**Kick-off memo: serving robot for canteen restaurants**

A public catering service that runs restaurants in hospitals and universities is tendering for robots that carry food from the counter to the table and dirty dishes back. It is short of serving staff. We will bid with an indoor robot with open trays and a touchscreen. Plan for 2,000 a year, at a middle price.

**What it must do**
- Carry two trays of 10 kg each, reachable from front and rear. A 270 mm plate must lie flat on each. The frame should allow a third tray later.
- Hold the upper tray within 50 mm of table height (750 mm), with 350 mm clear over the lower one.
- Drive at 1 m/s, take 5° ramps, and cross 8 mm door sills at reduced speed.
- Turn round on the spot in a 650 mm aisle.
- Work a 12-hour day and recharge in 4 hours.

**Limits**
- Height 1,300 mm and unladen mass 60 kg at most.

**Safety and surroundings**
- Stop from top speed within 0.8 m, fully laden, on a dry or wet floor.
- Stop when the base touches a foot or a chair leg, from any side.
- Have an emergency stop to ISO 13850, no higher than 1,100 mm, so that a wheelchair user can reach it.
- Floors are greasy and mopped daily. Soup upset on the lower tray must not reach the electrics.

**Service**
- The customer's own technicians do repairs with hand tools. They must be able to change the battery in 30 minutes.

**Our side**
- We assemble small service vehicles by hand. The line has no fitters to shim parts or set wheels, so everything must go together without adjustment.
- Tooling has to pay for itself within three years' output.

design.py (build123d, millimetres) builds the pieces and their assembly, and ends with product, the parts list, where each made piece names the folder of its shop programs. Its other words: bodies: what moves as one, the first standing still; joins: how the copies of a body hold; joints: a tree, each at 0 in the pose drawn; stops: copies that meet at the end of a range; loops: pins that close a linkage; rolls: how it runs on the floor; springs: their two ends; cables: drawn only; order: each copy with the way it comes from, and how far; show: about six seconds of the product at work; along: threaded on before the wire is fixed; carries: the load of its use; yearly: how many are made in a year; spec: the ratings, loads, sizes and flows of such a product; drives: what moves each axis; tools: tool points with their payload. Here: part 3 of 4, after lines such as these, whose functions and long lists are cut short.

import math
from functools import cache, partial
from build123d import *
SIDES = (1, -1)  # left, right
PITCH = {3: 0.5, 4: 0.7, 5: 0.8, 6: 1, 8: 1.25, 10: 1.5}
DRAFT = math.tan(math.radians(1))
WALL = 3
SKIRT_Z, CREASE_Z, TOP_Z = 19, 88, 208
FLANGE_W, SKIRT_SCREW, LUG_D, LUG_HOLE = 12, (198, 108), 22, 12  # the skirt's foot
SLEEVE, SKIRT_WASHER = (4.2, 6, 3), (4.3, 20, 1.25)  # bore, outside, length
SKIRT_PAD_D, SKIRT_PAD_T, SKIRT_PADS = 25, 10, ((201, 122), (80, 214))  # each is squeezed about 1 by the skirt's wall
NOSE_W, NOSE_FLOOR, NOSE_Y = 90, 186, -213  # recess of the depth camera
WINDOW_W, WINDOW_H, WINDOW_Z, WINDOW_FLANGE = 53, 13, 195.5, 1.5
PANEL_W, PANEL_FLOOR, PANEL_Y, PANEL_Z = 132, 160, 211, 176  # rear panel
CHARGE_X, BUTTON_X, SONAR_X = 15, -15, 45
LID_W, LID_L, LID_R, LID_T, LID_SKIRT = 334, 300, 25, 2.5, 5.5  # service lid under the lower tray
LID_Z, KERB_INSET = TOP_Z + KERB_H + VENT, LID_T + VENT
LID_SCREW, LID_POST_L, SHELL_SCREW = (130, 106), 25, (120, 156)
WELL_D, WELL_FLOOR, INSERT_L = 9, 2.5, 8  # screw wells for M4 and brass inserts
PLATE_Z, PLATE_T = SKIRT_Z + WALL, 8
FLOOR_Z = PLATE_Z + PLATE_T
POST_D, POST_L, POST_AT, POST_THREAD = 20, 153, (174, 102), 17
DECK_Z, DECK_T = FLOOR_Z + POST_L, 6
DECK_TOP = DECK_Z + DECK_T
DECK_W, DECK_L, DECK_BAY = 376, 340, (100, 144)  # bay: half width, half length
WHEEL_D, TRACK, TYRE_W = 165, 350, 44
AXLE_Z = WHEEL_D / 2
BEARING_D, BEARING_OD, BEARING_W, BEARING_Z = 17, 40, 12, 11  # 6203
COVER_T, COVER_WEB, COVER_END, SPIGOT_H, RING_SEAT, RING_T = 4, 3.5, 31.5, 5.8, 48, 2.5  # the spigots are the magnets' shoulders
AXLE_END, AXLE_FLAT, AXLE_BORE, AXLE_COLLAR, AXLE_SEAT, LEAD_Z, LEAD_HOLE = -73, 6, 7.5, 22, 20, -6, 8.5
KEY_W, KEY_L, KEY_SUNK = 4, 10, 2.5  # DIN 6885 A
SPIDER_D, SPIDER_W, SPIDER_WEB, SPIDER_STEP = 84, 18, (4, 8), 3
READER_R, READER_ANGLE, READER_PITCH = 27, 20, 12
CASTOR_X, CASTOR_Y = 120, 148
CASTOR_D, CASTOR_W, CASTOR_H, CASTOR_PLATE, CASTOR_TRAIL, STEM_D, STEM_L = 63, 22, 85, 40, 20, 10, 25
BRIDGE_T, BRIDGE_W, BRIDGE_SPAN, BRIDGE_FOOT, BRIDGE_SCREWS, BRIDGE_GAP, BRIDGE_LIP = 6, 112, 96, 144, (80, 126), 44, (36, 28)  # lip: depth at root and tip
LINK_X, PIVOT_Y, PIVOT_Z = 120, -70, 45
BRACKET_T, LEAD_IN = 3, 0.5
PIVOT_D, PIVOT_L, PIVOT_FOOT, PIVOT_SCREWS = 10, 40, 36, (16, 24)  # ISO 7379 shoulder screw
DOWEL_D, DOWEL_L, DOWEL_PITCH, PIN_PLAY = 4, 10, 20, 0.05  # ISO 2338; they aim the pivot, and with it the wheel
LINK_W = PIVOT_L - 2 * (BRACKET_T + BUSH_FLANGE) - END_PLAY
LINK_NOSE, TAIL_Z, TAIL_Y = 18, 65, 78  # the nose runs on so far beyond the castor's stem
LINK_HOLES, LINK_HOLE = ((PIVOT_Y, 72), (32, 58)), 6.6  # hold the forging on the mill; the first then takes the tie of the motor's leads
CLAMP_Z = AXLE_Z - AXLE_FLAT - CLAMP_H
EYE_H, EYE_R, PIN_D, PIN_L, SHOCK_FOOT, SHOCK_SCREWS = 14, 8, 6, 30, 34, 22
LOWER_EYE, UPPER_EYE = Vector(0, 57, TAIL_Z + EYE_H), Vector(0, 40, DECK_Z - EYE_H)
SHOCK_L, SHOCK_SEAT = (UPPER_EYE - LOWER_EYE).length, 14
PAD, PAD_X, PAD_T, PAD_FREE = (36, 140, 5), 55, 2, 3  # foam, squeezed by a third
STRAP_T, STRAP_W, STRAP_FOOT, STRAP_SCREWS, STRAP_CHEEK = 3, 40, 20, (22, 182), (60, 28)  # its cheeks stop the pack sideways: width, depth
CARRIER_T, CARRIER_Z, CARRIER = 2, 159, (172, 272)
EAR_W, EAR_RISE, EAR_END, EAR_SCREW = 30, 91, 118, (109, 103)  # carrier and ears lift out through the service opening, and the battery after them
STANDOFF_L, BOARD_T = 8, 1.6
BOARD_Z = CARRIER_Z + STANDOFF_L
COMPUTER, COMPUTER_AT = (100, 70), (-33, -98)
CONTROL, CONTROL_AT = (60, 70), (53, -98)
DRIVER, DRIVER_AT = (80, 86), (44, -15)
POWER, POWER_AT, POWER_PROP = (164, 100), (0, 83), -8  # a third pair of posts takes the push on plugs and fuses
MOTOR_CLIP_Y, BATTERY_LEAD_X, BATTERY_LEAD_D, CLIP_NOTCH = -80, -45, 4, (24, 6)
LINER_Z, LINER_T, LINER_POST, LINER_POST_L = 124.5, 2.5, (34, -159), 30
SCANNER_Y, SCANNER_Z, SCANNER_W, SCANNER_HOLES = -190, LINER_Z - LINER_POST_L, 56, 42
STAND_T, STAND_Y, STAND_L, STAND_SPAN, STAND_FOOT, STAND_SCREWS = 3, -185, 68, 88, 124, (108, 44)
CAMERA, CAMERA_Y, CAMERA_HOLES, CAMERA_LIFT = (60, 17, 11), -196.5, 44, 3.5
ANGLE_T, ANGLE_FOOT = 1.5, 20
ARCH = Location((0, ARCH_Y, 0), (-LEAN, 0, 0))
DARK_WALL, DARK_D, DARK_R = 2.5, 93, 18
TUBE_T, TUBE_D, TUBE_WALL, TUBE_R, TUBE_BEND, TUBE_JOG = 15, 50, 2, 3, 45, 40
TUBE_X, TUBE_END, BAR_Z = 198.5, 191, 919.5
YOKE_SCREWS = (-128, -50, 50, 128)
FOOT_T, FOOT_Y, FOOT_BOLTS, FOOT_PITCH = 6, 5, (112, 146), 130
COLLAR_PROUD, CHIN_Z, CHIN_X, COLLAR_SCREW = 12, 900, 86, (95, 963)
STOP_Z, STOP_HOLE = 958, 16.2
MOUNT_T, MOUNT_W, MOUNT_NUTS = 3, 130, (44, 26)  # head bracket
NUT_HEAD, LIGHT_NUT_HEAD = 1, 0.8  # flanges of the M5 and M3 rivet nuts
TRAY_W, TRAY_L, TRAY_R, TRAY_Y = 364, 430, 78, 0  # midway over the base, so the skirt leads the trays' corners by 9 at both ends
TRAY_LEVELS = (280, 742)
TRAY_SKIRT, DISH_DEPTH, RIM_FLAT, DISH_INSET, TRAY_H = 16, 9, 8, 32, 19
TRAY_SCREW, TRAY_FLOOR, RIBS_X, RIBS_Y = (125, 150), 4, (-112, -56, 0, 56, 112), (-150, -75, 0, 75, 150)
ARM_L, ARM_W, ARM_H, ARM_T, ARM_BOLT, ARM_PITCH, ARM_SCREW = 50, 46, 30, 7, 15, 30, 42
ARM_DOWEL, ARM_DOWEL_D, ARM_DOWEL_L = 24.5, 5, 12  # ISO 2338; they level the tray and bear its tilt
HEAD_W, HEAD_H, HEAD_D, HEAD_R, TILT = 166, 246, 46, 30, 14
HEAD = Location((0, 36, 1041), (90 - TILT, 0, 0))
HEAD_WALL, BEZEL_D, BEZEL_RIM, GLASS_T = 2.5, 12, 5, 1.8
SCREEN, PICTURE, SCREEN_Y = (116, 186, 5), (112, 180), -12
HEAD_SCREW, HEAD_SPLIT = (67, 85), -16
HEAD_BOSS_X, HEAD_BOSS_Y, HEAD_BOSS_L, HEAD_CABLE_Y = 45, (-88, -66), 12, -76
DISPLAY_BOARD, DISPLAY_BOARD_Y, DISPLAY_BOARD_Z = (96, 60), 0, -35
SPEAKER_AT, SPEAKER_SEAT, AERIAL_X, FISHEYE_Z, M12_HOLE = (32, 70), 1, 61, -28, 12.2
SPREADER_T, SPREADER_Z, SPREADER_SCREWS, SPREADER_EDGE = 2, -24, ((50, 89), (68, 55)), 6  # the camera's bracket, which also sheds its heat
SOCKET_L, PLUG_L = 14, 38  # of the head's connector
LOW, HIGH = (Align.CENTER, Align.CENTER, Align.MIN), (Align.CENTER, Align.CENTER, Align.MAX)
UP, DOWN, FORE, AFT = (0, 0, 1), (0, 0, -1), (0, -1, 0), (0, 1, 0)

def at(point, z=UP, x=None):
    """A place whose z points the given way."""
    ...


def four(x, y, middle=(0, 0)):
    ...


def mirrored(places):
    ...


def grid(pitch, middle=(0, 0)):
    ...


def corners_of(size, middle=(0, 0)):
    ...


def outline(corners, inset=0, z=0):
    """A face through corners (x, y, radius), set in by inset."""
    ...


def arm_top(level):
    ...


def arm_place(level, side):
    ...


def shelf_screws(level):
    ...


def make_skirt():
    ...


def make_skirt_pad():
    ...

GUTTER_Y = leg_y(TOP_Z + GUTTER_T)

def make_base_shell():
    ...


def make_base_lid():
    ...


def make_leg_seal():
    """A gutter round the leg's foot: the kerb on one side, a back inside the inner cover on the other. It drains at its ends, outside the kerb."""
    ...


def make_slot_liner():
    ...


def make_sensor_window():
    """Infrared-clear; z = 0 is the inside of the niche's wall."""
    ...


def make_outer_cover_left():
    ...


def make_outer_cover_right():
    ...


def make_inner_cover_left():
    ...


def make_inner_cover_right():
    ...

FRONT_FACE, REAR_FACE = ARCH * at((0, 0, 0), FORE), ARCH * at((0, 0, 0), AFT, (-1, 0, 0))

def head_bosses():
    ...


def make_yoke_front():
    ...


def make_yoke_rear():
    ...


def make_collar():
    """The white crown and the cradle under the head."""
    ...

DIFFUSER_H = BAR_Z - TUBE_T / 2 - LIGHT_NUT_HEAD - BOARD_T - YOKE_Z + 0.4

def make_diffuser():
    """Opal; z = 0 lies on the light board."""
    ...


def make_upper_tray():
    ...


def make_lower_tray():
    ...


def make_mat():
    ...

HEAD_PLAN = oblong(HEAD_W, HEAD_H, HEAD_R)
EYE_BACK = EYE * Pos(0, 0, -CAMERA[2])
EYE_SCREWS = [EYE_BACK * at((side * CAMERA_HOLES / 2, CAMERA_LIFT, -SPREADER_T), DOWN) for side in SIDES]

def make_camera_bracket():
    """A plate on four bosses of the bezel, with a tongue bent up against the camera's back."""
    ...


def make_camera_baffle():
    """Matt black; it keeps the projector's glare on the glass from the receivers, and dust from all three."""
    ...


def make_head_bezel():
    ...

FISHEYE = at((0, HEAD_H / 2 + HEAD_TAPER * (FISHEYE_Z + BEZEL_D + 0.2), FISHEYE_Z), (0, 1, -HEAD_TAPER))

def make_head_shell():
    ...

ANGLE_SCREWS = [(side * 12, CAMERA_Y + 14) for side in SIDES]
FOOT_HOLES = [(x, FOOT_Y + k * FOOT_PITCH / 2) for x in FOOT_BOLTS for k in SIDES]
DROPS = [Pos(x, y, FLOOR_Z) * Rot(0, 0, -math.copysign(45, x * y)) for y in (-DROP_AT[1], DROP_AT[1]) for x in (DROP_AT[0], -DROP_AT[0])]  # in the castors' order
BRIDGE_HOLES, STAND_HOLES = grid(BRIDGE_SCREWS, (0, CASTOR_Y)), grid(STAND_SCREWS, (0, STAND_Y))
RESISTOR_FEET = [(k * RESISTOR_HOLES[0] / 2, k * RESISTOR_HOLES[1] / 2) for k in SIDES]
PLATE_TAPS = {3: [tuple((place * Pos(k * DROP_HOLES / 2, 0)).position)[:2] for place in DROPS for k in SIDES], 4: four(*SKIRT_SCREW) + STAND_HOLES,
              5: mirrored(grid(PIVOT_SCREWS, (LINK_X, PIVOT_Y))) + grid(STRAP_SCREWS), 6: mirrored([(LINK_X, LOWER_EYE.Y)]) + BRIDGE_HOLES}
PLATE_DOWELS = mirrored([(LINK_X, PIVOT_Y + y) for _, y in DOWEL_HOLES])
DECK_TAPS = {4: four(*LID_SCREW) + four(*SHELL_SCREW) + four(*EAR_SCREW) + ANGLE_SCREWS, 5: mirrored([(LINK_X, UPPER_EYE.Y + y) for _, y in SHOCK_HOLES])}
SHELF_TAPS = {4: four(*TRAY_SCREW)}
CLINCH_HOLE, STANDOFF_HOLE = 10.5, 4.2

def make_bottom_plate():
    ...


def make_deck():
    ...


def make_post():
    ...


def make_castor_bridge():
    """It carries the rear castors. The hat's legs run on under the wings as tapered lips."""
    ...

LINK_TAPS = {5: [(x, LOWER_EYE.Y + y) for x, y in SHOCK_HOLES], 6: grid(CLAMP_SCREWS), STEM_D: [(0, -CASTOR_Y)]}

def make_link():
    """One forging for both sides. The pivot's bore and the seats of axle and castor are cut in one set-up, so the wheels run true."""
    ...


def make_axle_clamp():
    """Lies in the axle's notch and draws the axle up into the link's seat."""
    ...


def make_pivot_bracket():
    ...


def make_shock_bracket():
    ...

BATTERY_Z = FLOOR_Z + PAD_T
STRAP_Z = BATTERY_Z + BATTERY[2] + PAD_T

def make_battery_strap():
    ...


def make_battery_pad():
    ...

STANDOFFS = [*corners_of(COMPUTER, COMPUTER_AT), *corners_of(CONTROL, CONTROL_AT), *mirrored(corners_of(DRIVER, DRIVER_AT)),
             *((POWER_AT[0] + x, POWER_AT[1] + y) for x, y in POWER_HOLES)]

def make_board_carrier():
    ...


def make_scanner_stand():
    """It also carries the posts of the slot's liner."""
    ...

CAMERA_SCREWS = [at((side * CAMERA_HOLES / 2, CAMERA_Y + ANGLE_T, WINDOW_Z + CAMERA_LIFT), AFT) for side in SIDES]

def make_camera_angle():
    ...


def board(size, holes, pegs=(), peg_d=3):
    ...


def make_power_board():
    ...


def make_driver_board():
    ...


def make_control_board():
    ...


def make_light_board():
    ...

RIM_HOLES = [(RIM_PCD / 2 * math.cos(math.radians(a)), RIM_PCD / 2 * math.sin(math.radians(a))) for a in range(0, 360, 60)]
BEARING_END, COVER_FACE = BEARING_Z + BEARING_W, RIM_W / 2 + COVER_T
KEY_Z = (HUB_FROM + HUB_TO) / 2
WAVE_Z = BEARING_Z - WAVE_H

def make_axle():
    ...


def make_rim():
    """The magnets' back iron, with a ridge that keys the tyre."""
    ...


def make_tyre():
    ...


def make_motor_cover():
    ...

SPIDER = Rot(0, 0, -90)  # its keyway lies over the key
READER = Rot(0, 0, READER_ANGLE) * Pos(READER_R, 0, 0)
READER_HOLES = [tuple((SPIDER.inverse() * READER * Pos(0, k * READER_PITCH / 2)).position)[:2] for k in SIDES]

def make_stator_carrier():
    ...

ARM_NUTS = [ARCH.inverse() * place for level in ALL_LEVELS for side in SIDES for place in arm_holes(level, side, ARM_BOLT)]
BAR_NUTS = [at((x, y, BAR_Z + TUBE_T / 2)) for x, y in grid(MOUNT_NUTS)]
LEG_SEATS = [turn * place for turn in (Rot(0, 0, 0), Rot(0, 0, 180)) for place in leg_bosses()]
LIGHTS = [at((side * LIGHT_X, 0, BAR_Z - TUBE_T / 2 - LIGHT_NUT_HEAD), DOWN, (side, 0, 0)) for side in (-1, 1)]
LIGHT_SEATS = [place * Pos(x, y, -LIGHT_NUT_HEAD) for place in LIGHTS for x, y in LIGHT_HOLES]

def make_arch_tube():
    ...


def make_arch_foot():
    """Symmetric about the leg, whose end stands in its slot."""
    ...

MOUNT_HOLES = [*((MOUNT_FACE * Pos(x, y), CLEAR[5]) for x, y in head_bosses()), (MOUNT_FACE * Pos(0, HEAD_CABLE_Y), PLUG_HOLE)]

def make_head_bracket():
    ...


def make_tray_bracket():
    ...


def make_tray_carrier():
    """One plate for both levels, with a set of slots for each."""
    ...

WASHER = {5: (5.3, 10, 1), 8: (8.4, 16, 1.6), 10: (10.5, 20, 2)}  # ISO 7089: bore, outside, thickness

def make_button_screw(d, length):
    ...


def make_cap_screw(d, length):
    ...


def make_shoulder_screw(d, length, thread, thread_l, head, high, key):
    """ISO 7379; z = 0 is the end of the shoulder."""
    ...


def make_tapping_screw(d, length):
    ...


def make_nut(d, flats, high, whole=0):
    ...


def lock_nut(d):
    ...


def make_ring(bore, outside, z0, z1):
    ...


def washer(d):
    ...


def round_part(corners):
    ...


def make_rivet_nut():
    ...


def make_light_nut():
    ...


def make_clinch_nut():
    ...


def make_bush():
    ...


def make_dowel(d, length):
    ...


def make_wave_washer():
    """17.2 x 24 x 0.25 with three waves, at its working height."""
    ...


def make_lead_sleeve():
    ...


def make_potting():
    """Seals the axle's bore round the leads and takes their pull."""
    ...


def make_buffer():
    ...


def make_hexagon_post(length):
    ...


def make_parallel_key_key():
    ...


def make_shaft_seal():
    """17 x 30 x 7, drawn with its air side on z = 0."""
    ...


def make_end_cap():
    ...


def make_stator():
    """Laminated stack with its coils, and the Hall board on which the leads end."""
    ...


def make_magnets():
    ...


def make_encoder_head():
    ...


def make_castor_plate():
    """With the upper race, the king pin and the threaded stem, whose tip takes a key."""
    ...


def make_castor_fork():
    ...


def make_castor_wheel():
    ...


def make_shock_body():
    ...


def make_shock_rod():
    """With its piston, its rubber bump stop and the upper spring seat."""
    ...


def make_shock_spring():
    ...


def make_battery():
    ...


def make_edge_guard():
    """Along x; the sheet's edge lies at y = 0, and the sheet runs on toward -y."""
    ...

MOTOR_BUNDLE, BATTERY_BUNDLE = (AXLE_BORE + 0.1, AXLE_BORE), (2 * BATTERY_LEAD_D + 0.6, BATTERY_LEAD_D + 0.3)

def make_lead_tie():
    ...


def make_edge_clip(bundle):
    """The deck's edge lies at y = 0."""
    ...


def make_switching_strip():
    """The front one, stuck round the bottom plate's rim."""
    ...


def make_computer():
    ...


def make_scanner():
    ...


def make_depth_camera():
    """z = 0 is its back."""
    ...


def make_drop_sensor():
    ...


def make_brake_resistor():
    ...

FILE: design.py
# Parts for a panel hole
def make_head_socket():
    return round_part([(0, -SOCKET_L), (6, -SOCKET_L), (6, 0), (7.5, 0), (7, 1.5), (5, 1.5), (4.5, 1), (4.5, -9), (0, -9)])


def make_head_plug():
    return round_part([(0, -9), (4, -9), (4.47, -8.5), (4.47, 1.5), (6, 1.5), (6, PLUG_L - 10), (4.5, PLUG_L), (0, PLUG_L)])


CIRCULAR_GX_RING = 2  # pins on the circle
CIRCULAR_GX_MID = 0  # pins in the middle, 0 or 1
CIRCULAR_GX_PC = 7.6  # pins' circle
CIRCULAR_GX_PIND = 2  # pin diameter
CIRCULAR_GX_THREAD = 16  # thread, pitch 1 mm
CIRCULAR_GX_FRONT = 11.5  # from the panel's back to the front end
CIRCULAR_GX_FLANGE = 19  # flange diameter
CIRCULAR_GX_FT = 2.5  # flange thickness
CIRCULAR_GX_REAR = 16  # diameter behind the flange
CIRCULAR_GX_BACK = 7.5  # from the panel's back to the insert's end
CIRCULAR_GX_CUP = 4.5  # length of the solder cups
CIRCULAR_GX_L = 23.5  # length overall
CIRCULAR_GX_INSIDE = 13.2  # bore for the plug
CIRCULAR_GX_NUT = 18  # nut across flats
CIRCULAR_GX_NUTT = 2  # nut thickness


def make_circular_gx_shell():
    with BuildPart() as shell:
        with BuildSketch(Plane.XY.offset(-CIRCULAR_GX_BACK)):
            Circle(CIRCULAR_GX_REAR / 2)
        extrude(amount=CIRCULAR_GX_BACK)
        with BuildSketch(Plane.XY.offset(-CIRCULAR_GX_FT)):
            Circle(CIRCULAR_GX_FLANGE / 2)
        extrude(amount=CIRCULAR_GX_FT)
        with BuildSketch():
            Circle(CIRCULAR_GX_THREAD / 2)
        extrude(amount=CIRCULAR_GX_FRONT)
        chamfer(shell.faces().sort_by(Axis.Z)[-1].edges(), 0.4)
        Cylinder(CIRCULAR_GX_INSIDE / 2, 3 * CIRCULAR_GX_L, mode=Mode.SUBTRACT)
        with Locations((0, CIRCULAR_GX_INSIDE / 2, 0)):  # the slot for the plug's key
            Box(2.2, 1.2, CIRCULAR_GX_FRONT + 1, align=(Align.CENTER, Align.CENTER, Align.MIN), mode=Mode.SUBTRACT)
    return shell.part


def make_circular_gx_insert():
    with BuildPart() as insert:
        with Locations((0, 0, -CIRCULAR_GX_BACK)):
            Cylinder(CIRCULAR_GX_INSIDE / 2 - 0.03, CIRCULAR_GX_BACK + 1, align=(Align.CENTER, Align.CENTER, Align.MIN))
        with PolarLocations(CIRCULAR_GX_PC / 2, CIRCULAR_GX_RING, start_angle=90 + 180 / CIRCULAR_GX_RING):
            Cylinder(CIRCULAR_GX_PIND / 2 + 0.03, 3 * CIRCULAR_GX_L, mode=Mode.SUBTRACT)
        if CIRCULAR_GX_MID:
            Cylinder(CIRCULAR_GX_PIND / 2 + 0.03, 3 * CIRCULAR_GX_L, mode=Mode.SUBTRACT)
    return insert.part


def make_circular_gx_pins():
    with BuildPart() as pins:
        with BuildSketch(Plane.XY.offset(-CIRCULAR_GX_BACK - CIRCULAR_GX_CUP)) as ends:
            with PolarLocations(CIRCULAR_GX_PC / 2, CIRCULAR_GX_RING, start_angle=90 + 180 / CIRCULAR_GX_RING):
                Circle(CIRCULAR_GX_PIND / 2)
            if CIRCULAR_GX_MID:
                Circle(CIRCULAR_GX_PIND / 2)
        extrude(amount=CIRCULAR_GX_L - 2)
        chamfer(pins.faces().group_by(Axis.Z)[-1].edges(), 0.2 * CIRCULAR_GX_PIND)
        with BuildSketch(Plane.XY.offset(-CIRCULAR_GX_BACK - CIRCULAR_GX_CUP)):  # hollow ends for the solder
            with PolarLocations(CIRCULAR_GX_PC / 2, CIRCULAR_GX_RING, start_angle=90 + 180 / CIRCULAR_GX_RING):
                Circle(0.32 * CIRCULAR_GX_PIND)
            if CIRCULAR_GX_MID:
                Circle(0.32 * CIRCULAR_GX_PIND)
        extrude(amount=CIRCULAR_GX_CUP - 0.5, mode=Mode.SUBTRACT)
    return pins.part


def make_circular_gx_nut():
    with BuildPart() as nut:
        with BuildSketch(Plane.XY.offset(2)):
            RegularPolygon(CIRCULAR_GX_NUT / 2, 6, major_radius=False)
            Circle(CIRCULAR_GX_THREAD / 2 + 0.04, mode=Mode.SUBTRACT)
        extrude(amount=CIRCULAR_GX_NUTT)
    return nut.part


PANEL_PUSH_BUTTON_BARREL = 16  # barrel thread, major diameter
PANEL_PUSH_BUTTON_HEAD = 18  # head diameter
PANEL_PUSH_BUTTON_HEAD_H = 2  # head height
PANEL_PUSH_BUTTON_BUTTON = 12  # button diameter
PANEL_PUSH_BUTTON_RAISE = 0.3  # how far the button stands above the head
PANEL_PUSH_BUTTON_TRAVEL = 2.5  # button travel
PANEL_PUSH_BUTTON_THREAD_L = 15  # threaded length behind the panel's front
PANEL_PUSH_BUTTON_DEPTH = 26  # depth behind the panel's front, without the tabs
PANEL_PUSH_BUTTON_TABS = [[-4.0, 0], [0, 0], [4.0, 0]]  # tabs' places, x and y
PANEL_PUSH_BUTTON_TAB_L = 7  # tab length
PANEL_PUSH_BUTTON_NUT = 18  # nut across flats
PANEL_PUSH_BUTTON_PANEL = 2  # panel thickness for which the nut is drawn
PANEL_PUSH_BUTTON_RING = []  # diameter of the light ring, on lit sizes


def make_panel_push_button_body():
    with BuildPart() as body:
        with Locations((0, 0, PANEL_PUSH_BUTTON_HEAD_H / 2)):
            Cylinder(PANEL_PUSH_BUTTON_HEAD / 2, PANEL_PUSH_BUTTON_HEAD_H)
        chamfer(body.edges().sort_by(Axis.Z)[-1], 0.8)
        with Locations((0, 0, -PANEL_PUSH_BUTTON_THREAD_L / 2)):
            Cylinder(PANEL_PUSH_BUTTON_BARREL / 2, PANEL_PUSH_BUTTON_THREAD_L)
        with Locations((0, 0, -PANEL_PUSH_BUTTON_DEPTH / 2)):
            Cylinder(PANEL_PUSH_BUTTON_BARREL / 2 - 1, PANEL_PUSH_BUTTON_DEPTH)  # plastic switch block
        with Locations(*[(x, y, -PANEL_PUSH_BUTTON_DEPTH - PANEL_PUSH_BUTTON_TAB_L / 2) for x, y in PANEL_PUSH_BUTTON_TABS]):
            Box(0.5, 2.2 if PANEL_PUSH_BUTTON_BARREL < 14 else 2.8, PANEL_PUSH_BUTTON_TAB_L)
        with Locations(*[Location((x, y, -PANEL_PUSH_BUTTON_DEPTH - PANEL_PUSH_BUTTON_TAB_L + 2), (0, 90, 0)) for x, y in PANEL_PUSH_BUTTON_TABS]):
            Cylinder(0.6, 1, mode=Mode.SUBTRACT)
        for ring in PANEL_PUSH_BUTTON_RING:  # light ring round the button
            with Locations((0, 0, PANEL_PUSH_BUTTON_HEAD_H)):
                Cylinder(ring / 2, 0.5, mode=Mode.SUBTRACT)
        with Locations((0, 0, PANEL_PUSH_BUTTON_HEAD_H - 2.6 - PANEL_PUSH_BUTTON_TRAVEL)):
            Cylinder(PANEL_PUSH_BUTTON_BUTTON / 2 + 0.1, 9, align=(Align.CENTER, Align.CENTER, Align.MIN), mode=Mode.SUBTRACT)
    return body.part


def make_panel_push_button_button():
    with BuildPart() as button:
        with Locations((0, 0, PANEL_PUSH_BUTTON_HEAD_H - 2.5)):
            Cylinder(PANEL_PUSH_BUTTON_BUTTON / 2, 2.5 + PANEL_PUSH_BUTTON_RAISE, align=(Align.CENTER, Align.CENTER, Align.MIN))
        fillet(button.edges().sort_by(Axis.Z)[-1], 0.25)
    return button.part

def make_panel_push_button_nut():
    with BuildPart() as nut:
        with BuildSketch(Plane.XY.offset(-PANEL_PUSH_BUTTON_PANEL)):
            RegularPolygon(PANEL_PUSH_BUTTON_NUT / 2, 6, major_radius=False)
            Circle(PANEL_PUSH_BUTTON_BARREL / 2 + 0.04, mode=Mode.SUBTRACT)
        extrude(amount=-3)
    return nut.part


def make_sonar():
    return round_part([(0, -22), (8, -22), (8, 0), (10, 0), (9.5, 2), (6, 2), (6, 1.5), (0, 1.5)])


STOP_TRAVEL, STOP_DEEP = 4, 34


def make_stop_body():
    return round_part([(0, -9.5), (8, -9.5), (8, 0), (10, 0), (10, 5, 1.2), (6.7, 5), (6.7, 0.2), (0, 0.2)])


def make_stop_head():
    return round_part([(0, 4.2), (6.55, 4.2), (6.55, 13), (15, 13, 1.5), (15, 27, 7), (0, 27)])


def make_stop_contacts():
    with BuildPart() as contacts:
        with Locations((0, 0, -9.5)):
            Box(20, 20, 6, align=HIGH)
            with GridLocations(8.8, 0, 2, 1):
                Box(8.5, 17.8, 18.5, align=HIGH)
            with GridLocations(8.8, 13.3, 2, 2):
                Box(2.8, 0.5, STOP_DEEP - 9.5, align=HIGH)
    return contacts.part


def make_fisheye():
    return round_part([(0, -16), (6, -16), (6, 0), (8, 0), (7.5, 1.5), (5, 1.5), (4, 3.5, 3), (0, 3.5)])


def make_glass():
    with BuildPart() as glass:
        with BuildSketch():
            add(outline(HEAD_PLAN, BEZEL_RIM + 0.6))
            with Locations((0, SCREEN_Y)):
                Rectangle(*PICTURE, mode=Mode.SUBTRACT)
        extrude(amount=-GLASS_T)
    return glass.part


def make_display():
    with BuildPart() as display:
        Box(*SCREEN, align=HIGH)
        Box(*PICTURE, GLASS_T, align=LOW)
    return display.part


def make_display_board():
    with BuildPart() as module:
        add(board(DISPLAY_BOARD, corners_of(DISPLAY_BOARD)))
        with Locations((0, 0, BOARD_T)):
            Box(40, 30, 4, align=LOW)  # shield over the processor
            with GridLocations(0, DISPLAY_BOARD[1] - 8, 1, 2):  # rows of sockets
                Box(70, 8, 8, align=LOW)
    return module.part


SPEAKER_D = 40  # outside diameter
SPEAKER_H = 5.5  # depth over all
SPEAKER_RIM = 2.6  # width of the gasket on the rim
SPEAKER_RIM_H = 0.7  # gasket thickness
SPEAKER_TRAY = 3  # basket depth, gasket's front to floor
SPEAKER_FLOOR = 32.6  # diameter of the basket's floor
SPEAKER_CUP = 17  # magnet cup diameter
SPEAKER_VENT = 3.5  # vents in the floor


def make_speaker_basket():
    a, b, g = SPEAKER_D / 2 - SPEAKER_RIM - 0.8, SPEAKER_FLOOR / 2, -SPEAKER_RIM_H
    with BuildPart() as basket:
        with BuildSketch(Plane.XZ):  # 0.5 mm sheet, pressed to a tray with a flat rim
            with BuildLine():
                Polyline((0, -SPEAKER_TRAY), (b, -SPEAKER_TRAY), (a, g), (SPEAKER_D / 2, g), (SPEAKER_D / 2, g - 0.5), (a + 0.5, g - 0.5), (b + 0.4, -SPEAKER_TRAY - 0.5), (0, -SPEAKER_TRAY - 0.5), close=True)
            make_face()
        revolve(axis=Axis.Z)
        with PolarLocations((SPEAKER_CUP + SPEAKER_FLOOR) / 4, 6):
            Cylinder(SPEAKER_VENT / 2, 100, mode=Mode.SUBTRACT)
        with Locations((0, 0, -SPEAKER_H)):
            Cylinder(SPEAKER_CUP / 2, SPEAKER_H - SPEAKER_TRAY, align=(Align.CENTER, Align.CENTER, Align.MIN))  # the magnet in its cup
        fillet(basket.edges().group_by(Axis.Z)[0], 0.5)
    return basket.part


def make_speaker_cone():
    a, g, c = SPEAKER_D / 2 - SPEAKER_RIM, -SPEAKER_RIM_H, SPEAKER_CUP * 0.36
    roll, low = 0.07 * SPEAKER_D, -SPEAKER_TRAY + 0.6
    with BuildPart() as cone:
        with BuildSketch(Plane.XZ):  # rim, roll, cone and dome: one curve drawn twice, 0.25 mm apart
            with BuildLine():
                for up in (0, 0.25):
                    Line((a - 0.02, g + up), (a - 0.8, g + up))
                    ThreePointArc((a - 0.8, g + up), (a - 0.8 - roll / 2, g + up + 0.1 * roll), (a - 0.8 - roll, g + up))
                    Line((a - 0.8 - roll, g + up), (c, low + up))
                    ThreePointArc((c, low + up), (c / 2, low + up + 0.19 * c), (0, low + up + 0.25 * c))
                Line((a - 0.02, g), (a - 0.02, g + 0.25))
                Line((0, low + 0.25 * c), (0, low + 0.25 * c + 0.25))
            make_face()
        revolve(axis=Axis.Z)
    return cone.part


def make_speaker_gasket():
    with BuildPart() as gasket:
        Cylinder(SPEAKER_D / 2, SPEAKER_RIM_H, align=(Align.CENTER, Align.CENTER, Align.MAX))
        Cylinder(SPEAKER_D / 2 - SPEAKER_RIM, SPEAKER_RIM_H, align=(Align.CENTER, Align.CENTER, Align.MAX), mode=Mode.SUBTRACT)
    return gasket.part


def make_speaker_terminals():
    wide = (SPEAKER_FLOOR - SPEAKER_CUP) / 2 - 0.6
    with BuildPart() as terminals:
        with Locations((0, -(SPEAKER_FLOOR + SPEAKER_CUP) / 4, -SPEAKER_TRAY - 0.5)):
            Box(SPEAKER_CUP * 0.38, wide, 0.6, align=(Align.CENTER, Align.CENTER, Align.MAX))
        with Locations((-SPEAKER_CUP * 0.1, -(SPEAKER_FLOOR + SPEAKER_CUP) / 4, -SPEAKER_TRAY - 1.1), (SPEAKER_CUP * 0.1, -(SPEAKER_FLOOR + SPEAKER_CUP) / 4, -SPEAKER_TRAY - 1.1)):
            Cylinder(min(wide, SPEAKER_CUP * 0.2) * 0.4, 0.2, align=(Align.CENTER, Align.CENTER, Align.MAX))  # solder
    return terminals.part


def make_aerial():
    with BuildPart() as aerial:
        Box(12, 70, 0.4, align=LOW)
    return aerial.part


# ---- Places

HUBS = [at((side * TRACK / 2, 0, AXLE_Z), (side, 0, 0), (0, side, 0)) for side in SIDES]
HUB_SIDES = [hub * turn for hub in HUBS for turn in (Rot(0, 0, 0), Rot(180, 0, 0))]  # outer, inner; left, then right
CASTORS = [Pos(side * CASTOR_X, y, CASTOR_H) for y in (-CASTOR_Y, CASTOR_Y) for side in SIDES]  # front pair, then rear pair
CASTOR_NAMES = ["front left", "front right", "rear left", "rear right"]
DRIVERS = [at((side * DRIVER_AT[0], DRIVER_AT[1], BOARD_Z), UP, (side, 0, 0)) for side in SIDES]
PANEL = lambda x, out=0: at((x, PANEL_Y, PANEL_Z), (0, 1, DRAFT)) * Pos(0, 0, out)
SPEAKERS = [HEAD * at((side * SPEAKER_AT[0], SPEAKER_AT[1], HEAD_WALL + SPEAKER_SEAT - HEAD_D), DOWN, (-1, 0, 0)) for side in SIDES]
STOP = REAR_FACE * Pos(0, STOP_Z, DARK_D / 2)
ARMS = [arm_place(level, side) for level in TRAY_LEVELS for side in SIDES]
LINKS = [Pos(side * LINK_X, 0) for side in SIDES]
SHOCKS = [link * at(LOWER_EYE, UPPER_EYE - LOWER_EYE) for link in LINKS]
RESISTOR = Pos(0, CASTOR_Y, CASTOR_H + BRIDGE_T)
GUARDS = [Pos(0, 0, CARRIER_Z + CARRIER_T / 2) * Rot(0, 0, 90 * k) * Pos(0, CARRIER[1 - k % 2] / 2) for k in range(4)]
LINK_TIES = [at((side * (LINK_X - LINK_W / 2), *LINK_HOLES[0]), (0, side, 0), UP) for side in SIDES]
MOTOR_CLIPS = [at((side * DECK_BAY[0], MOTOR_CLIP_Y, DECK_Z + DECK_T / 2), UP, (0, -side, 0)) for side in SIDES]
BATTERY_CLIP = Pos(BATTERY_LEAD_X, DECK_BAY[1] + CLIP_NOTCH[1], DECK_Z + DECK_T / 2)
NECK = HEAD * at((0, HEAD_CABLE_Y, -HEAD_D), DOWN)  # the head's socket


def on(places, z, way=UP):
    return [at((x, y, z), way) for x, y in places]


def across(side, x, y, z, way=1):
    """On an axis along x; z points outward (way 1) or inward."""
    return at((side * x, y, z), (side * way, 0, 0))


if __name__ == "__main__":
    post, link, clamp, pivot, clevis_piece = make_post(), make_link(), make_axle_clamp(), make_pivot_bracket(), make_shock_bracket()
    axle, rim, tyre, cover, spider, stator, magnets = make_axle(), make_rim(), make_tyre(), make_motor_cover(), make_stator_carrier(), make_stator(), make_magnets()
    key, seal, end_cap, reader, bush, buffer = make_parallel_key_key(), make_shaft_seal(), make_end_cap(), make_encoder_head(), make_bush(), make_buffer()
    plate, fork, roller, shock, rod = make_castor_plate(), make_castor_fork(), make_castor_wheel(), make_shock_body(), make_shock_rod()
    pad, driver, light, diffuser, camera, drop, liner_post = make_battery_pad(), make_driver_board(), make_light_board(), make_diffuser(), make_depth_camera(), make_drop_sensor(), make_hexagon_post(LINER_POST_L)
    foot, arm, shelf, mat, rivet_nut, clinch_nut = make_arch_foot(), make_tray_bracket(), make_tray_carrier(), make_mat(), make_rivet_nut(), make_clinch_nut()
    sonar, aerial, wave_washer, lid_post, leg_seal = make_sonar(), make_aerial(), make_wave_washer(), make_hexagon_post(LID_POST_L), make_leg_seal()
    guard, tie, motor_clip, skirt_pad, switch = make_edge_guard(), make_lead_tie(), make_edge_clip(MOTOR_BUNDLE), make_skirt_pad(), make_switching_strip()
    button, cap, tapping = make_button_screw, make_cap_screw, make_tapping_screw
    eyes = [(side, eye.Y, eye.Z) for eye in (LOWER_EYE, UPPER_EYE) for side in SIDES]
    assembly = Compound(children=[
        Pos(0, 0, PLATE_Z) * make_bottom_plate(),  # Bottom plate-1
        Pos(0, 0, DECK_Z) * make_deck(),  # Deck-1
        *[place * post for place in on(four(*POST_AT), FLOOR_Z)],  # Post
        *[place * button(8, 20) for place in on(four(*POST_AT), PLATE_Z, DOWN) + on(four(*POST_AT), DECK_TOP)],  # Post screw
        *[place * clinch_nut for place in on(mirrored(FOOT_HOLES), DECK_Z, DOWN)],  # Clinch nut
        Location() * make_castor_bridge(),  # Castor bridge-1
        *[place * button(6, 12) for place in on(BRIDGE_HOLES, FLOOR_Z + BRIDGE_T)],  # Bridge screw
        *[place * plate for place in CASTORS],  # Castor plate
        *[place * fork for place in CASTORS],  # Castor fork
        *[place * roller for place in CASTORS],  # Castor wheel
        *[place * Pos(0, 0, BRIDGE_T) * washer(STEM_D) for place in CASTORS[2:]],  # Castor washer
        *[place * Pos(0, 0, BRIDGE_T + WASHER[STEM_D][2]) * lock_nut(STEM_D) for place in CASTORS[2:]],  # Castor nut
        RESISTOR * make_brake_resistor(),  # Brake resistor-1
        *[RESISTOR * place * button(3, 6) for place in on(RESISTOR_FEET, 2)],  # Resistor screw
        *[place * Pos(0, LOWER_EYE.Y, FLOOR_Z) * buffer for place in LINKS],  # Buffer
        *[place * make_dowel(DOWEL_D, DOWEL_L) for place in on(PLATE_DOWELS, FLOOR_Z + BRACKET_T - DOWEL_L)],  # Pivot dowel
        *[place * Pos(0, PIVOT_Y, FLOOR_Z) * pivot for place in LINKS],  # Pivot bracket
        *[place * hole * button(5, 10) for place in LINKS for hole in on(grid(PIVOT_SCREWS, (0, PIVOT_Y)), FLOOR_Z + BRACKET_T)],  # Pivot bracket screw
        *[across(side, LINK_X - PIVOT_L / 2, PIVOT_Y, PIVOT_Z) * make_shoulder_screw(PIVOT_D, PIVOT_L, 8, 13, 16, 7, 5) for side in SIDES],  # Pivot bolt
        *[across(side, LINK_X - PIVOT_L / 2, PIVOT_Y, PIVOT_Z, -1) * washer(8) for side in SIDES],  # Pivot washer
        *[across(side, LINK_X - PIVOT_L / 2 - WASHER[8][2], PIVOT_Y, PIVOT_Z, -1) * lock_nut(8) for side in SIDES],  # Pivot nut
        *[place * link for place in LINKS],  # Link
        *[across(side, LINK_X + way * LINK_W / 2, PIVOT_Y, PIVOT_Z, way) * bush for side in SIDES for way in SIDES],  # Bush
        *[place * Pos(0, 0, CLAMP_Z) * clamp for place in LINKS],  # Axle clamp
        *[place * hole * cap(6, 30) for place in LINKS for hole in on(LINK_TAPS[6], CLAMP_Z, DOWN)],  # Clamp screw
        *[place * at((0, y, z), way) * clevis_piece for y, z, way in ((LOWER_EYE.Y, TAIL_Z, UP), (UPPER_EYE.Y, DECK_Z, DOWN)) for place in LINKS],  # Shock bracket
        *[place * hole * button(5, 12) for place in LINKS for hole in on(LINK_TAPS[5], TAIL_Z + BRACKET_T)],  # Lower shock screw
        *[place * button(5, 8) for place in on(DECK_TAPS[5], DECK_Z - BRACKET_T, DOWN)],  # Upper shock screw
        *[across(side, LINK_X - PIN_L / 2, y, z) * make_shoulder_screw(PIN_D, PIN_L, 5, 9.5, 10, 4.5, 3) for side, y, z in eyes],  # Shock pin
        *[across(side, LINK_X - PIN_L / 2, y, z, -1) * washer(5) for side, y, z in eyes],  # Shock washer
        *[across(side, LINK_X - PIN_L / 2 - WASHER[5][2], y, z, -1) * lock_nut(5) for side, y, z in eyes],  # Shock nut
        *[place * shock for place in SHOCKS],  # Shock body
        *[place * rod for place in SHOCKS],  # Shock rod
        *[place * Pos(0, 0, SHOCK_SEAT) * make_shock_spring() for place in SHOCKS],  # Shock spring
        *[hub * axle for hub in HUBS],  # Axle
        *[hub * at((0, KEY_SUNK - AXLE_SEAT / 2, KEY_Z), FORE, UP) * key for hub in HUBS],  # Key
        *[hub * at((0, 0, LEAD_Z), AFT) * make_lead_sleeve() for hub in HUBS],  # Lead sleeve
        *[hub * Pos(0, 0, AXLE_END) * make_potting() for hub in HUBS],  # Lead potting
        *[hub * SPIDER * spider for hub in HUBS],  # Stator carrier
        *[hub * stator for hub in HUBS],  # Stator
        *[hub * READER * reader for hub in HUBS],  # Encoder head
        *[hub * SPIDER * place * button(3, 10) for hub in HUBS for place in on(READER_HOLES, SPIDER_WEB[1])],  # Encoder screw
        *[place * Pos(0, 0, BEARING_Z) * make_ring(BEARING_D, 24.4, 0, BEARING_W) for place in HUB_SIDES],  # Bearing inner ring
        *[place * Pos(0, 0, BEARING_Z) * make_ring(24.5, BEARING_OD, 0, BEARING_W) for place in HUB_SIDES],  # Bearing outer ring
        *[hub * Pos(0, 0, WAVE_Z) * wave_washer for hub in HUBS],  # Wave washer
        *[hub * rim for hub in HUBS],  # Rim
        *[hub * tyre for hub in HUBS],  # Tyre
        *[hub * magnets for hub in HUBS],  # Magnets
        *[place * cover for place in HUB_SIDES],  # Motor cover
        *[place * hole * button(4, 12) for place in HUB_SIDES for hole in on(RIM_HOLES, COVER_FACE)],  # Motor screw
        *[place * Pos(0, 0, BEARING_Z) * make_ring(RING_SEAT + 0.1, 60, 0, RING_T) for place in HUB_SIDES[1::2]],  # Encoder ring
        *[place * at((0, 0, COVER_END), DOWN) * seal for place in HUB_SIDES[1::2]],  # Shaft seal
        *[place * at((0, 0, COVER_END), DOWN) * end_cap for place in HUB_SIDES[::2]],  # End cap
        Pos(0, 0, BATTERY_Z) * make_battery(),  # Battery-1
        *[Pos(x, 0, z) * pad for x, z in ((PAD_X, FLOOR_Z), (-PAD_X, FLOOR_Z), (0, STRAP_Z - PAD_FREE))],  # Battery pad
        Location() * make_battery_strap(),  # Battery strap-1
        *[place * button(5, 10) for place in on(grid(STRAP_SCREWS), FLOOR_Z + STRAP_T)],  # Strap screw
        Location() * make_board_carrier(),  # Board carrier-1
        *[place * guard for place in GUARDS],  # Edge guard
        *[place * tie for place in LINK_TIES],  # Lead tie
        *[place * motor_clip for place in MOTOR_CLIPS],  # Motor lead clip
        BATTERY_CLIP * make_edge_clip(BATTERY_BUNDLE),  # Battery lead clip-1
        *[place * button(4, 8) for place in on(four(*EAR_SCREW), DECK_TOP + CARRIER_T)],  # Carrier screw
        *[place * make_ring(3, STANDOFF_HOLE, 0, STANDOFF_L) for place in on(STANDOFFS, CARRIER_Z)],  # Standoff
        *[place * button(3, 6) for place in on(STANDOFFS, BOARD_Z + BOARD_T)],  # Board screw
        Pos(*COMPUTER_AT, BOARD_Z) * make_computer(),  # Computer-1
        Pos(*CONTROL_AT, BOARD_Z) * make_control_board(),  # Control board-1
        Pos(*POWER_AT, BOARD_Z) * make_power_board(),  # Power board-1
        *[place * driver for place in DRIVERS],  # Driver board
        Location() * make_scanner_stand(),  # Scanner stand-1
        Pos(0, SCANNER_Y, SCANNER_Z) * make_scanner(),  # Laser scanner-1
        *[place * button(3, 8) for place in on(grid((SCANNER_HOLES, SCANNER_HOLES), (0, SCANNER_Y)), SCANNER_Z - STAND_T, DOWN)],  # Scanner screw
        *[place * button(4, 10) for place in on(STAND_HOLES, FLOOR_Z + STAND_T)],  # Stand screw
        *[place * liner_post for place in on(mirrored([LINER_POST]), SCANNER_Z)],  # Liner post
        Location() * make_slot_liner(),  # Slot liner-1
        *[place * button(4, 8) for place in on(mirrored([LINER_POST]), LINER_Z + LINER_T)],  # Liner screw
        Location() * make_camera_angle(),  # Camera angle-1
        *[place * camera for place in (at((0, CAMERA_Y, WINDOW_Z), FORE), HEAD * EYE_BACK)],  # Depth camera
        *[place * button(3, 6) for place in CAMERA_SCREWS + [HEAD * screw for screw in EYE_SCREWS]],  # Camera screw
        *[place * button(4, 6) for place in on(ANGLE_SCREWS, DECK_TOP + ANGLE_T)],  # Angle screw
        *[place * drop for place in DROPS],  # Drop sensor
        *[place * button(3, 8) for place in on(PLATE_TAPS[3], FLOOR_Z + 3)],  # Drop sensor screw
        *[Location((0, 0, PLATE_Z), (0, 0, turn)) * switch for turn in (0, 180)],  # Switching strip
        Location() * make_skirt(),  # Skirt-1
        *[place * skirt_pad for middle in SKIRT_PADS for place in on(four(*middle), FLOOR_Z)],  # Skirt pad
        *[place * make_ring(*SLEEVE[:2], 0, SLEEVE[2]) for place in on(four(*SKIRT_SCREW), PLATE_Z, DOWN)],  # Skirt sleeve
        *[place * make_ring(*SKIRT_WASHER[:2], 0, SKIRT_WASHER[2]) for place in on(four(*SKIRT_SCREW), SKIRT_Z, DOWN)],  # Skirt washer
        *[place * button(4, 12) for place in on(four(*SKIRT_SCREW), SKIRT_Z - SKIRT_WASHER[2], DOWN)],  # Skirt screw
        Location() * make_base_shell(),  # Base shell-1
        *[place * button(4, 8) for place in on(four(*SHELL_SCREW), DECK_TOP + WELL_FLOOR)],  # Shell screw
        Location() * make_base_lid(),  # Base lid-1
        *[place * lid_post for place in on(four(*LID_SCREW), DECK_TOP)],  # Lid post
        *[place * button(4, 12) for place in on(four(*LID_SCREW), LID_Z + LID_T)],  # Lid screw
        at((0, NOSE_Y, WINDOW_Z), (0, -1, DRAFT)) * Pos(0, 0, -WALL) * make_sensor_window(),  # Sensor window-1
        PANEL(CHARGE_X, -WALL) * make_circular_gx_shell(),  # Charge socket-1
        PANEL(CHARGE_X, -WALL) * make_circular_gx_insert(),  # Charge socket insert-1
        PANEL(CHARGE_X, -WALL) * make_circular_gx_pins(),  # Charge socket pins-1
        PANEL(CHARGE_X, -2) * make_circular_gx_nut(),  # Charge socket nut-1
        PANEL(BUTTON_X) * make_panel_push_button_body(),  # Power button-1
        PANEL(BUTTON_X) * make_panel_push_button_button(),  # Power button cap-1
        PANEL(BUTTON_X, PANEL_PUSH_BUTTON_PANEL - WALL) * make_panel_push_button_nut(),  # Power button nut-1
        *[PANEL(side * SONAR_X) * sonar for side in SIDES],  # Sonar
        *[place * make_nut(16, 18, 3) for place in (*(PANEL(side * SONAR_X, -WALL - 3) for side in SIDES), STOP * Pos(0, 0, -DARK_WALL - 3))],  # Panel nut
        ARCH * make_arch_tube(),  # Arch tube-1
        *[Location((0, FOOT_Y, DECK_TOP), (0, 0, turn)) * foot for turn in (0, 180)],  # Arch foot
        *[place * button(8, 20) for place in on(mirrored(FOOT_HOLES), DECK_TOP + FOOT_T)],  # Foot bolt
        *[ARCH * place * rivet_nut for place in ARM_NUTS + BAR_NUTS],  # Rivet nut
        *[place * arm for place in ARMS],  # Tray bracket
        *[place * at((ARM_T, k * ARM_PITCH / 2, -ARM_BOLT), (1, 0, 0)) * cap(5, 20) for place in ARMS for k in SIDES],  # Bracket screw
        *[place * at((ARM_T - ARM_DOWEL_L, k * ARM_PITCH / 2, -ARM_DOWEL), (1, 0, 0)) * make_dowel(ARM_DOWEL_D, ARM_DOWEL_L) for place in ARMS for k in SIDES],  # Bracket dowel
        *[Pos(0, TRAY_Y, arm_top(level)) * shelf for level in TRAY_LEVELS],  # Tray carrier
        *[Pos(0, TRAY_Y) * place * button(5, 12) for level in TRAY_LEVELS for place in on(shelf_screws(level), level - TRAY_H)],  # Carrier bolt
        Pos(0, TRAY_Y, TRAY_LEVELS[0]) * make_lower_tray(),  # Lower tray-1
        Pos(0, TRAY_Y, TRAY_LEVELS[1]) * make_upper_tray(),  # Upper tray-1
        *[Pos(0, TRAY_Y) * place * button(4, 10) for level in TRAY_LEVELS for place in on(SHELF_TAPS[4], level - TRAY_H + TRAY_FLOOR)],  # Tray screw
        *[Pos(0, TRAY_Y, level - DISH_DEPTH) * mat for level in TRAY_LEVELS],  # Mat
        ARCH * make_outer_cover_left(),  # Outer cover left-1
        ARCH * make_outer_cover_right(),  # Outer cover right-1
        ARCH * make_inner_cover_left(),  # Inner cover left-1
        ARCH * make_inner_cover_right(),  # Inner cover right-1
        *[Location((0, GUTTER_Y, 0), (0, 0, turn)) * leg_seal for turn in (0, 180)],  # Leg seal
        *[ARCH * place * at((0, 0, -2), DOWN) * tapping(3.5, 16) for place in LEG_SEATS],  # Leg screw
        FRONT_FACE * make_yoke_front(),  # Yoke front-1
        REAR_FACE * make_yoke_rear(),  # Yoke rear-1
        *[FRONT_FACE * at((x, BAR_Z, TUBE_D / 2), DOWN) * make_ring(4, 5, -INSERT_L, 0) for x in YOKE_SCREWS],  # Yoke insert
        *[REAR_FACE * Pos(x, BAR_Z, TUBE_D / 2 + WELL_FLOOR) * cap(4, 60) for x in YOKE_SCREWS],  # Yoke screw
        FRONT_FACE * make_collar(),  # Collar-1
        *[FRONT_FACE * place * tapping(2.9, 9.5) for place in on(mirrored([COLLAR_SCREW]), DARK_D / 2 - DARK_WALL, DOWN)],  # Collar screw
        STOP * make_stop_body(),  # Stop button-1
        STOP * make_stop_head(),  # Stop button head-1
        STOP * make_stop_contacts(),  # Stop button contacts-1
        *[ARCH * place * light for place in LIGHTS],  # Light board
        *[ARCH * place * Pos(0, 0, BOARD_T) * diffuser for place in LIGHTS],  # Diffuser
        *[ARCH * place * make_light_nut() for place in LIGHT_SEATS],  # Light nut
        *[ARCH * place * Pos(0, 0, LIGHT_NUT_HEAD + BOARD_T + DIFFUSER_H - 2) * button(3, 16) for place in LIGHT_SEATS],  # Light screw
        ARCH * make_head_bracket(),  # Head bracket-1
        *[ARCH * place * Pos(0, 0, NUT_HEAD + MOUNT_T) * button(5, 16) for place in BAR_NUTS],  # Head bracket screw
        *[ARCH * place * button(5, 10) for place, _ in MOUNT_HOLES[:4]],  # Head bolt
        *[HEAD * place * make_ring(5, 6, -INSERT_L, 0) for place in on(head_bosses(), -HEAD_D - HEAD_BOSS_L, DOWN)],  # Head insert
        HEAD * make_head_shell(),  # Head shell-1
        NECK * make_head_socket(),  # Head socket-1
        NECK * Pos(0, 0, -HEAD_WALL - 2.5) * make_nut(12, 14, 2.5),  # Head socket nut-1
        NECK * make_head_plug(),  # Head plug-1
        HEAD * make_head_bezel(),  # Head bezel-1
        HEAD * make_camera_baffle(),  # Camera baffle-1
        HEAD * make_camera_bracket(),  # Camera bracket-1
        *[HEAD * place * tapping(3.5, 16) for place in on(mirrored(SPREADER_SCREWS), SPREADER_Z - SPREADER_T, DOWN)],  # Camera bracket screw
        *[HEAD * place * tapping(2.9, 13) for place in on(four(*HEAD_SCREW), HEAD_SPLIT - WELL_FLOOR, DOWN)],  # Head screw
        HEAD * make_glass(),  # Touch glass-1
        HEAD * Pos(0, SCREEN_Y, -GLASS_T) * make_display(),  # Display-1
        HEAD * Pos(0, DISPLAY_BOARD_Y, DISPLAY_BOARD_Z) * make_display_board(),  # Display board-1
        *[HEAD * place * tapping(2.9, 9.5) for place in on(corners_of(DISPLAY_BOARD, (0, DISPLAY_BOARD_Y)), DISPLAY_BOARD_Z + BOARD_T)],  # Display board screw
        *[place * make_speaker_basket() for place in SPEAKERS],  # Speaker
        *[place * make_speaker_cone() for place in SPEAKERS],  # Speaker cone
        *[place * make_speaker_gasket() for place in SPEAKERS],  # Speaker gasket
        *[place * make_speaker_terminals() for place in SPEAKERS],  # Speaker terminals
        *[HEAD * place * aerial for place in on(mirrored([(AERIAL_X, 0)]), HEAD_WALL - HEAD_D)],  # Aerial
        HEAD * FISHEYE * make_fisheye(),  # Fisheye camera-1
        HEAD * FISHEYE * Pos(0, 0, -HEAD_WALL - 2.5) * make_nut(12, 14, 2.5),  # Fisheye nut-1
    ])

# ---- The product

DARK, WHITE, BLACK = "#4b4953 plastic", "#ececee plastic", "#1e1d22 plastic"


def made(material, finish, *names):
    return {name: {"folder": name.lower().replace(" ", "_"), "material": material, "finish": finish} for name in names}


def standard(size, *names, finish=None):
    return {name: {"bought": size, **({"finish": finish} if finish else {})} for name in names}


def unit(name, material, finish, grams, *threads):
    return {"bought": name, "material": material, "finish": finish, "grams": grams, **({"threads": list(threads)} if threads else {})}


def thread(male, d, z0, z1, x=0, y=0, pitch=None):
    return {"male": male, "d": d, "pitch": pitch or PITCH[d], "from": [x, y, z0], "to": [x, y, z1]}


CASTOR = "swivel castor, stem M10 x 25, 63 x 22 soft polyurethane, 85 high, 60 kg"
# 18 N at ride height, 2 N at full droop. The bogie shares the weight out; the spring adds 22 N to each drive wheel, and the damper steadies the frame's pitch.
SHOCK = "coil-over shock absorber, eyes 6 x 106, stroke 30, spring 1.2 N/mm preloaded 1.5 N, damping 2 N s/mm, rubber bump stop"
EDGE_CLIP = "cable tie 4 with edge clip for 6 mm plate, nylon"
MOTOR = "frameless outer-rotor brushless motor 134 x 22, 27 slots 30 poles, 24 V 150 W, 8 N m, Hall sensors"
ENCODER = "magnetic ring encoder 48 x 60, 1400 lines, 5 V, open-collector outputs"
STOP_BUTTON = "emergency stop button 16 mm, 30 mm head, twist release, 2 NC"
POWER_BUTTON = "panel push button 16 mm, latching, flush, 3 A"
CHARGE_SOCKET = "GX aviation connector, 16 mm panel socket, 2 pins, 125 V, 7 A"
LOUDSPEAKER = "small loudspeaker 40 x 5.5, 8 ohm, 1 W"
TOUCHSCREEN = "touchscreen 8.4 inch, 12 V 3 W, LCD bonded to its cover glass, whose black border is infrared-clear"
HEAD_CONNECTOR = "keyed push-pull circular connector, panel socket M12 x 1 and cable plug, 8 pins, 30 V, 3 A"

PIECES = {
    **made("PC-ABS", DARK, "Skirt", "Base shell", "Base lid"),
    **made("ABS", DARK, "Inner cover left", "Inner cover right", "Yoke front", "Yoke rear"),
    **made("ABS", WHITE, "Outer cover left", "Outer cover right", "Collar"),
    **made("ABS", "#0c0b10 plastic", "Slot liner"),
    **made("PC", "#121118 plastic", "Sensor window"),
    **made("PC", "#dfe4ff plastic", "Diffuser"),
    **made("PC-ABS", "#37363e plastic", "Upper tray", "Lower tray"),
    **made("silicone", "#2a2930 rubber", "Mat"),
    **made("rubber NBR", "#2a2930 rubber", "Leg seal"),
    **made("silicone", "#0c0b10 rubber", "Camera baffle"),
    **made("PC-ABS", BLACK, "Head bezel"),
    **made("PC-ABS", "#403e46 plastic", "Head shell"),
    **made("mild steel S235", "black paint", "Bottom plate", "Deck", "Castor bridge", "Arch tube", "Arch foot"),
    **made("mild steel S235", "zinc steel", "Shock bracket"),
    **made("structural steel S355", "zinc steel", "Pivot bracket"),
    **made("steel DC01", "zinc steel", "Battery strap", "Scanner stand", "Camera angle"),
    **made("aluminium 5052-H32", "aluminium", "Board carrier", "Head bracket", "Camera bracket"),
    **made("aluminium 6061-T6", "aluminium", "Link", "Axle clamp"),
    **made("aluminium 6061-T6", "black paint", "Tray carrier"),
    **made("aluminium 6063-T6", "black anodised aluminium", "Tray bracket"),
    **made("aluminium A380", "aluminium", "Motor cover", "Stator carrier"),
    **made("free-cutting steel 11SMnPb30", "zinc steel", "Post"),
    **made("steel C45", "blackened steel", "Axle"),
    **made("mild steel S235", "blackened steel", "Rim"),
    **made("TPU", "#55555a rubber", "Tyre"),
    **made("foam", "black foam", "Battery pad", "Skirt pad"),
    **made("FR4", "green", "Power board", "Driver board", "Control board"),
    **made("FR4", "white", "Light board"),
    # Screws and castor stems that go into a tapped hole of the chassis, the rockers or the motors carry a patch of thread locker.
    **standard("ISO7380 M3x6", "Board screw", "Camera screw", "Resistor screw"),
    **standard("ISO7380 M3x8", "Drop sensor screw", "Scanner screw"),
    **standard("ISO7380 M3x10", "Encoder screw"),
    **standard("ISO7380 M3x16", "Light screw"),
    **standard("ISO7380 M4x6", "Angle screw"),
    **standard("ISO7380 M4x8", "Liner screw", "Carrier screw", "Shell screw"),
    **standard("ISO7380 M4x10", "Stand screw", "Tray screw"),
    **standard("ISO7380 M4x12", "Motor screw", "Lid screw", "Skirt screw"),
    **standard("ISO7380 M5x8", "Upper shock screw"),
    **standard("ISO7380 M5x10", "Pivot bracket screw", "Strap screw", "Head bolt"),
    **standard("ISO7380 M5x12", "Lower shock screw", "Carrier bolt"),
    **standard("ISO7380 M5x16", "Head bracket screw"),
    **standard("ISO7380 M6x12", "Bridge screw"),
    **standard("ISO7380 M8x20", "Post screw", "Foot bolt"),
    **standard("ISO4762 M4x60", "Yoke screw", finish="blackened steel"),
    **standard("ISO4762 M5x20", "Bracket screw", finish="blackened steel"),
    **standard("ISO4762 M6x30", "Clamp screw"),
    **standard("TAPPING 3.5x16", "Leg screw", "Camera bracket screw", finish="blackened steel"),
    **standard("TAPPING 2.9x13", "Head screw", finish="blackened steel"),
    **standard("TAPPING 2.9x9.5", "Collar screw", "Display board screw"),
    **standard("ISO2338 4x10", "Pivot dowel"),
    **standard("ISO2338 5x12", "Bracket dowel"),
    **standard("ISO7040 M5", "Shock nut"),
    **standard("ISO7040 M8", "Pivot nut"),
    **standard("ISO7040 M10", "Castor nut"),
    **standard("INSERT M4x8", "Yoke insert"),
    **standard("INSERT M5x8", "Head insert"),
    **standard("STANDOFF M3x8", "Standoff"),
    **standard("ISO7089 M5", "Shock washer"),
    **standard("ISO7089 M8", "Pivot washer"),
    **standard("ISO7089 M10", "Castor washer"),
    **standard("BEARING 6203", "Bearing inner ring", "Bearing outer ring"),
    "Clinch nut": unit("self-clinching nut M8, shank 10.5", "zinc steel", "zinc steel", 4, thread(False, 8, -1.4, 5.5)),
    "Rivet nut": unit("blind rivet nut M5, flat head, sheet 0.5-3, steel", "zinc steel", "zinc steel", 2, thread(False, 5, -6.5, -12)),
    "Light nut": unit("blind rivet nut M3, flat head, sheet 0.5-2.5, steel", "zinc steel", "zinc steel", 0.9, thread(False, 3, -4.2, -8.6)),
    "Pivot bolt": unit("shoulder screw 10 x 40, M8, ISO 7379, 12.9", "alloy steel 12.9", "blackened steel", 39, thread(True, 8, -2.4, -13)),
    "Shock pin": unit("shoulder screw 6 x 30, M5, ISO 7379, 12.9", "alloy steel 12.9", "blackened steel", 10, thread(True, 5, -2.4, -9.5)),
    "Panel nut": unit("panel nut M16 x 1", "brass", "nickel", 2.4, thread(False, 16, 0, 3, pitch=1)),
    "Fisheye nut": unit("lock nut M12 x 0.5", "brass", "nickel", 1.2, thread(False, 12, 0, 2.5, pitch=0.5)),
    "Liner post": unit("male-female hexagon standoff M4 x 30 + 6", "brass", "nickel", 10, thread(True, 4, 0, -6), thread(False, 4, LINER_POST_L, LINER_POST_L - 10)),
    "Lid post": unit("male-female hexagon standoff M4 x 25 + 6", "brass", "nickel", 8.5, thread(True, 4, 0, -6), thread(False, 4, LID_POST_L, LID_POST_L - 10)),
    "Key": unit("parallel key DIN6885 A 4 x 4 x 10, steel C45", "steel C45", "bright steel", 1.15),
    "Bush": unit("flanged plain bush 10 x 12 x 10, flange 18, plastic", "filled pa6 with solid lubricant", "dark grey plastic", 0.7),
    "Wave washer": {**unit("wave spring washer 17 x 24 x 0.25, for 17 mm shaft, 30 N", "spring steel", "bright steel", 0.43), "flexible": True},
    "Buffer": unit("rubber buffer 20 x 10 with stud M6 x 8", "rubber", "black rubber", 9, thread(True, 6, 0, -8)),
    "Lead sleeve": unit("insulating sleeve 8.5 x 7, nylon", "pa6", "white plastic", 0.1),
    "Lead potting": unit("potting compound, neutral-cure silicone", "silicone", "black rubber", 0.4),
    "Shaft seal": unit("rotary shaft seal 17 x 30 x 7, type A, nbr", "rubber", "black rubber", 7.4),
    "End cap": unit("end cap seal 30 x 7, nbr", "rubber", "black rubber", 9),
    "Skirt sleeve": unit("spacer sleeve 4.2 x 6 x 3, steel", "zinc steel", "zinc steel", 0.34),
    "Skirt washer": unit("mudguard washer 4.3 x 20 x 1.25, steel", "zinc steel", "zinc steel", 2.9),
    "Switching strip": unit("self-adhesive switching strip 8 x 3 x 590, closes at 10 N, with 8k2 end resistor", "rubber", "black rubber", 17),
    "Edge guard": unit("clip-on edge guard for 2 mm sheet, 160 long", "rubber", "black rubber", 2.7),
    "Lead tie": unit("cable tie 4 with fir-tree foot for a 6.6 hole, nylon", "pa6", "black plastic", 0.7),
    "Motor lead clip": unit(EDGE_CLIP, "pa6", "black plastic", 0.8),
    "Battery lead clip": unit(EDGE_CLIP, "pa6", "black plastic", 0.8),
    "Castor plate": unit(CASTOR, "zinc steel", "zinc steel", 76, thread(True, STEM_D, 0, STEM_L)),
    "Castor fork": unit(CASTOR, "zinc steel", "zinc steel", 105),
    "Castor wheel": unit(CASTOR, "polyurethane", "grey", 58),
    "Shock body": unit(SHOCK, "steel", "black paint", 85),
    "Shock rod": unit(SHOCK, "steel", "chrome", 70),
    "Shock spring": unit(SHOCK, "spring steel", "red paint", 11),
    "Stator": unit(MOTOR, "electrical steel and copper", "copper", 1150),
    "Magnets": unit(MOTOR, "neodymium magnets", "nickel", 235),
    "Encoder head": unit(ENCODER, "pa6", "black plastic", 5, *(thread(False, 3, SPIDER_WEB[0], SPIDER_WEB[0] - 7, 0, k * READER_PITCH / 2) for k in SIDES)),
    "Encoder ring": unit(ENCODER, "bonded ferrite on steel", "dark grey", 15),
    "Battery": unit("LiFePO4 battery pack 8S 25.6 V 20 Ah, with protection board (BMS 40 A), terminal fuse 40 A, thermistor and fuel gauge on CAN", "abs case", "#2a5db0 plastic", 5500),
    "Brake resistor": unit("wirewound brake resistor 1 ohm 50 W in an aluminium case", "aluminium", "#c8a23c paint", 32),
    "Computer": unit("navigation computer, single board 100 x 70, 12 V 12 W, with heat sink and 30 mm fan", "FR4 and aluminium", "dark grey", 160),
    "Laser scanner": unit("laser scanner 2D, 40 m, 5 V 2 W", "pc", "black plastic", 110, *(thread(False, 3, 0, 7, x, y) for x, y in grid((SCANNER_HOLES, SCANNER_HOLES)))),
    "Depth camera": unit("depth camera module 60 x 17 x 11, USB 5 V 2 W", "aluminium", "black paint", 20, *(thread(False, 3, 0, 6, side * CAMERA_HOLES / 2, CAMERA_LIFT) for side in SIDES)),
    "Drop sensor": unit("infrared drop sensor, 5 V 0.1 W, open-collector output that is on while it sees the floor", "abs", "black plastic", 5),
    "Sonar": unit("ultrasonic sensor M16, 5 V 0.1 W, 3.3 V logic", "abs", "black plastic", 9, thread(True, 16, 0, -22, pitch=1)),
    "Charge socket": unit(CHARGE_SOCKET, "zinc alloy, nickel plated", "nickel", 9.6, thread(True, 16, 0, CIRCULAR_GX_FRONT, pitch=1)),
    "Charge socket insert": unit(CHARGE_SOCKET, "phenolic", "black plastic", 1.2),
    "Charge socket pins": unit(CHARGE_SOCKET, "brass, silver plated", "brass", 0.91),
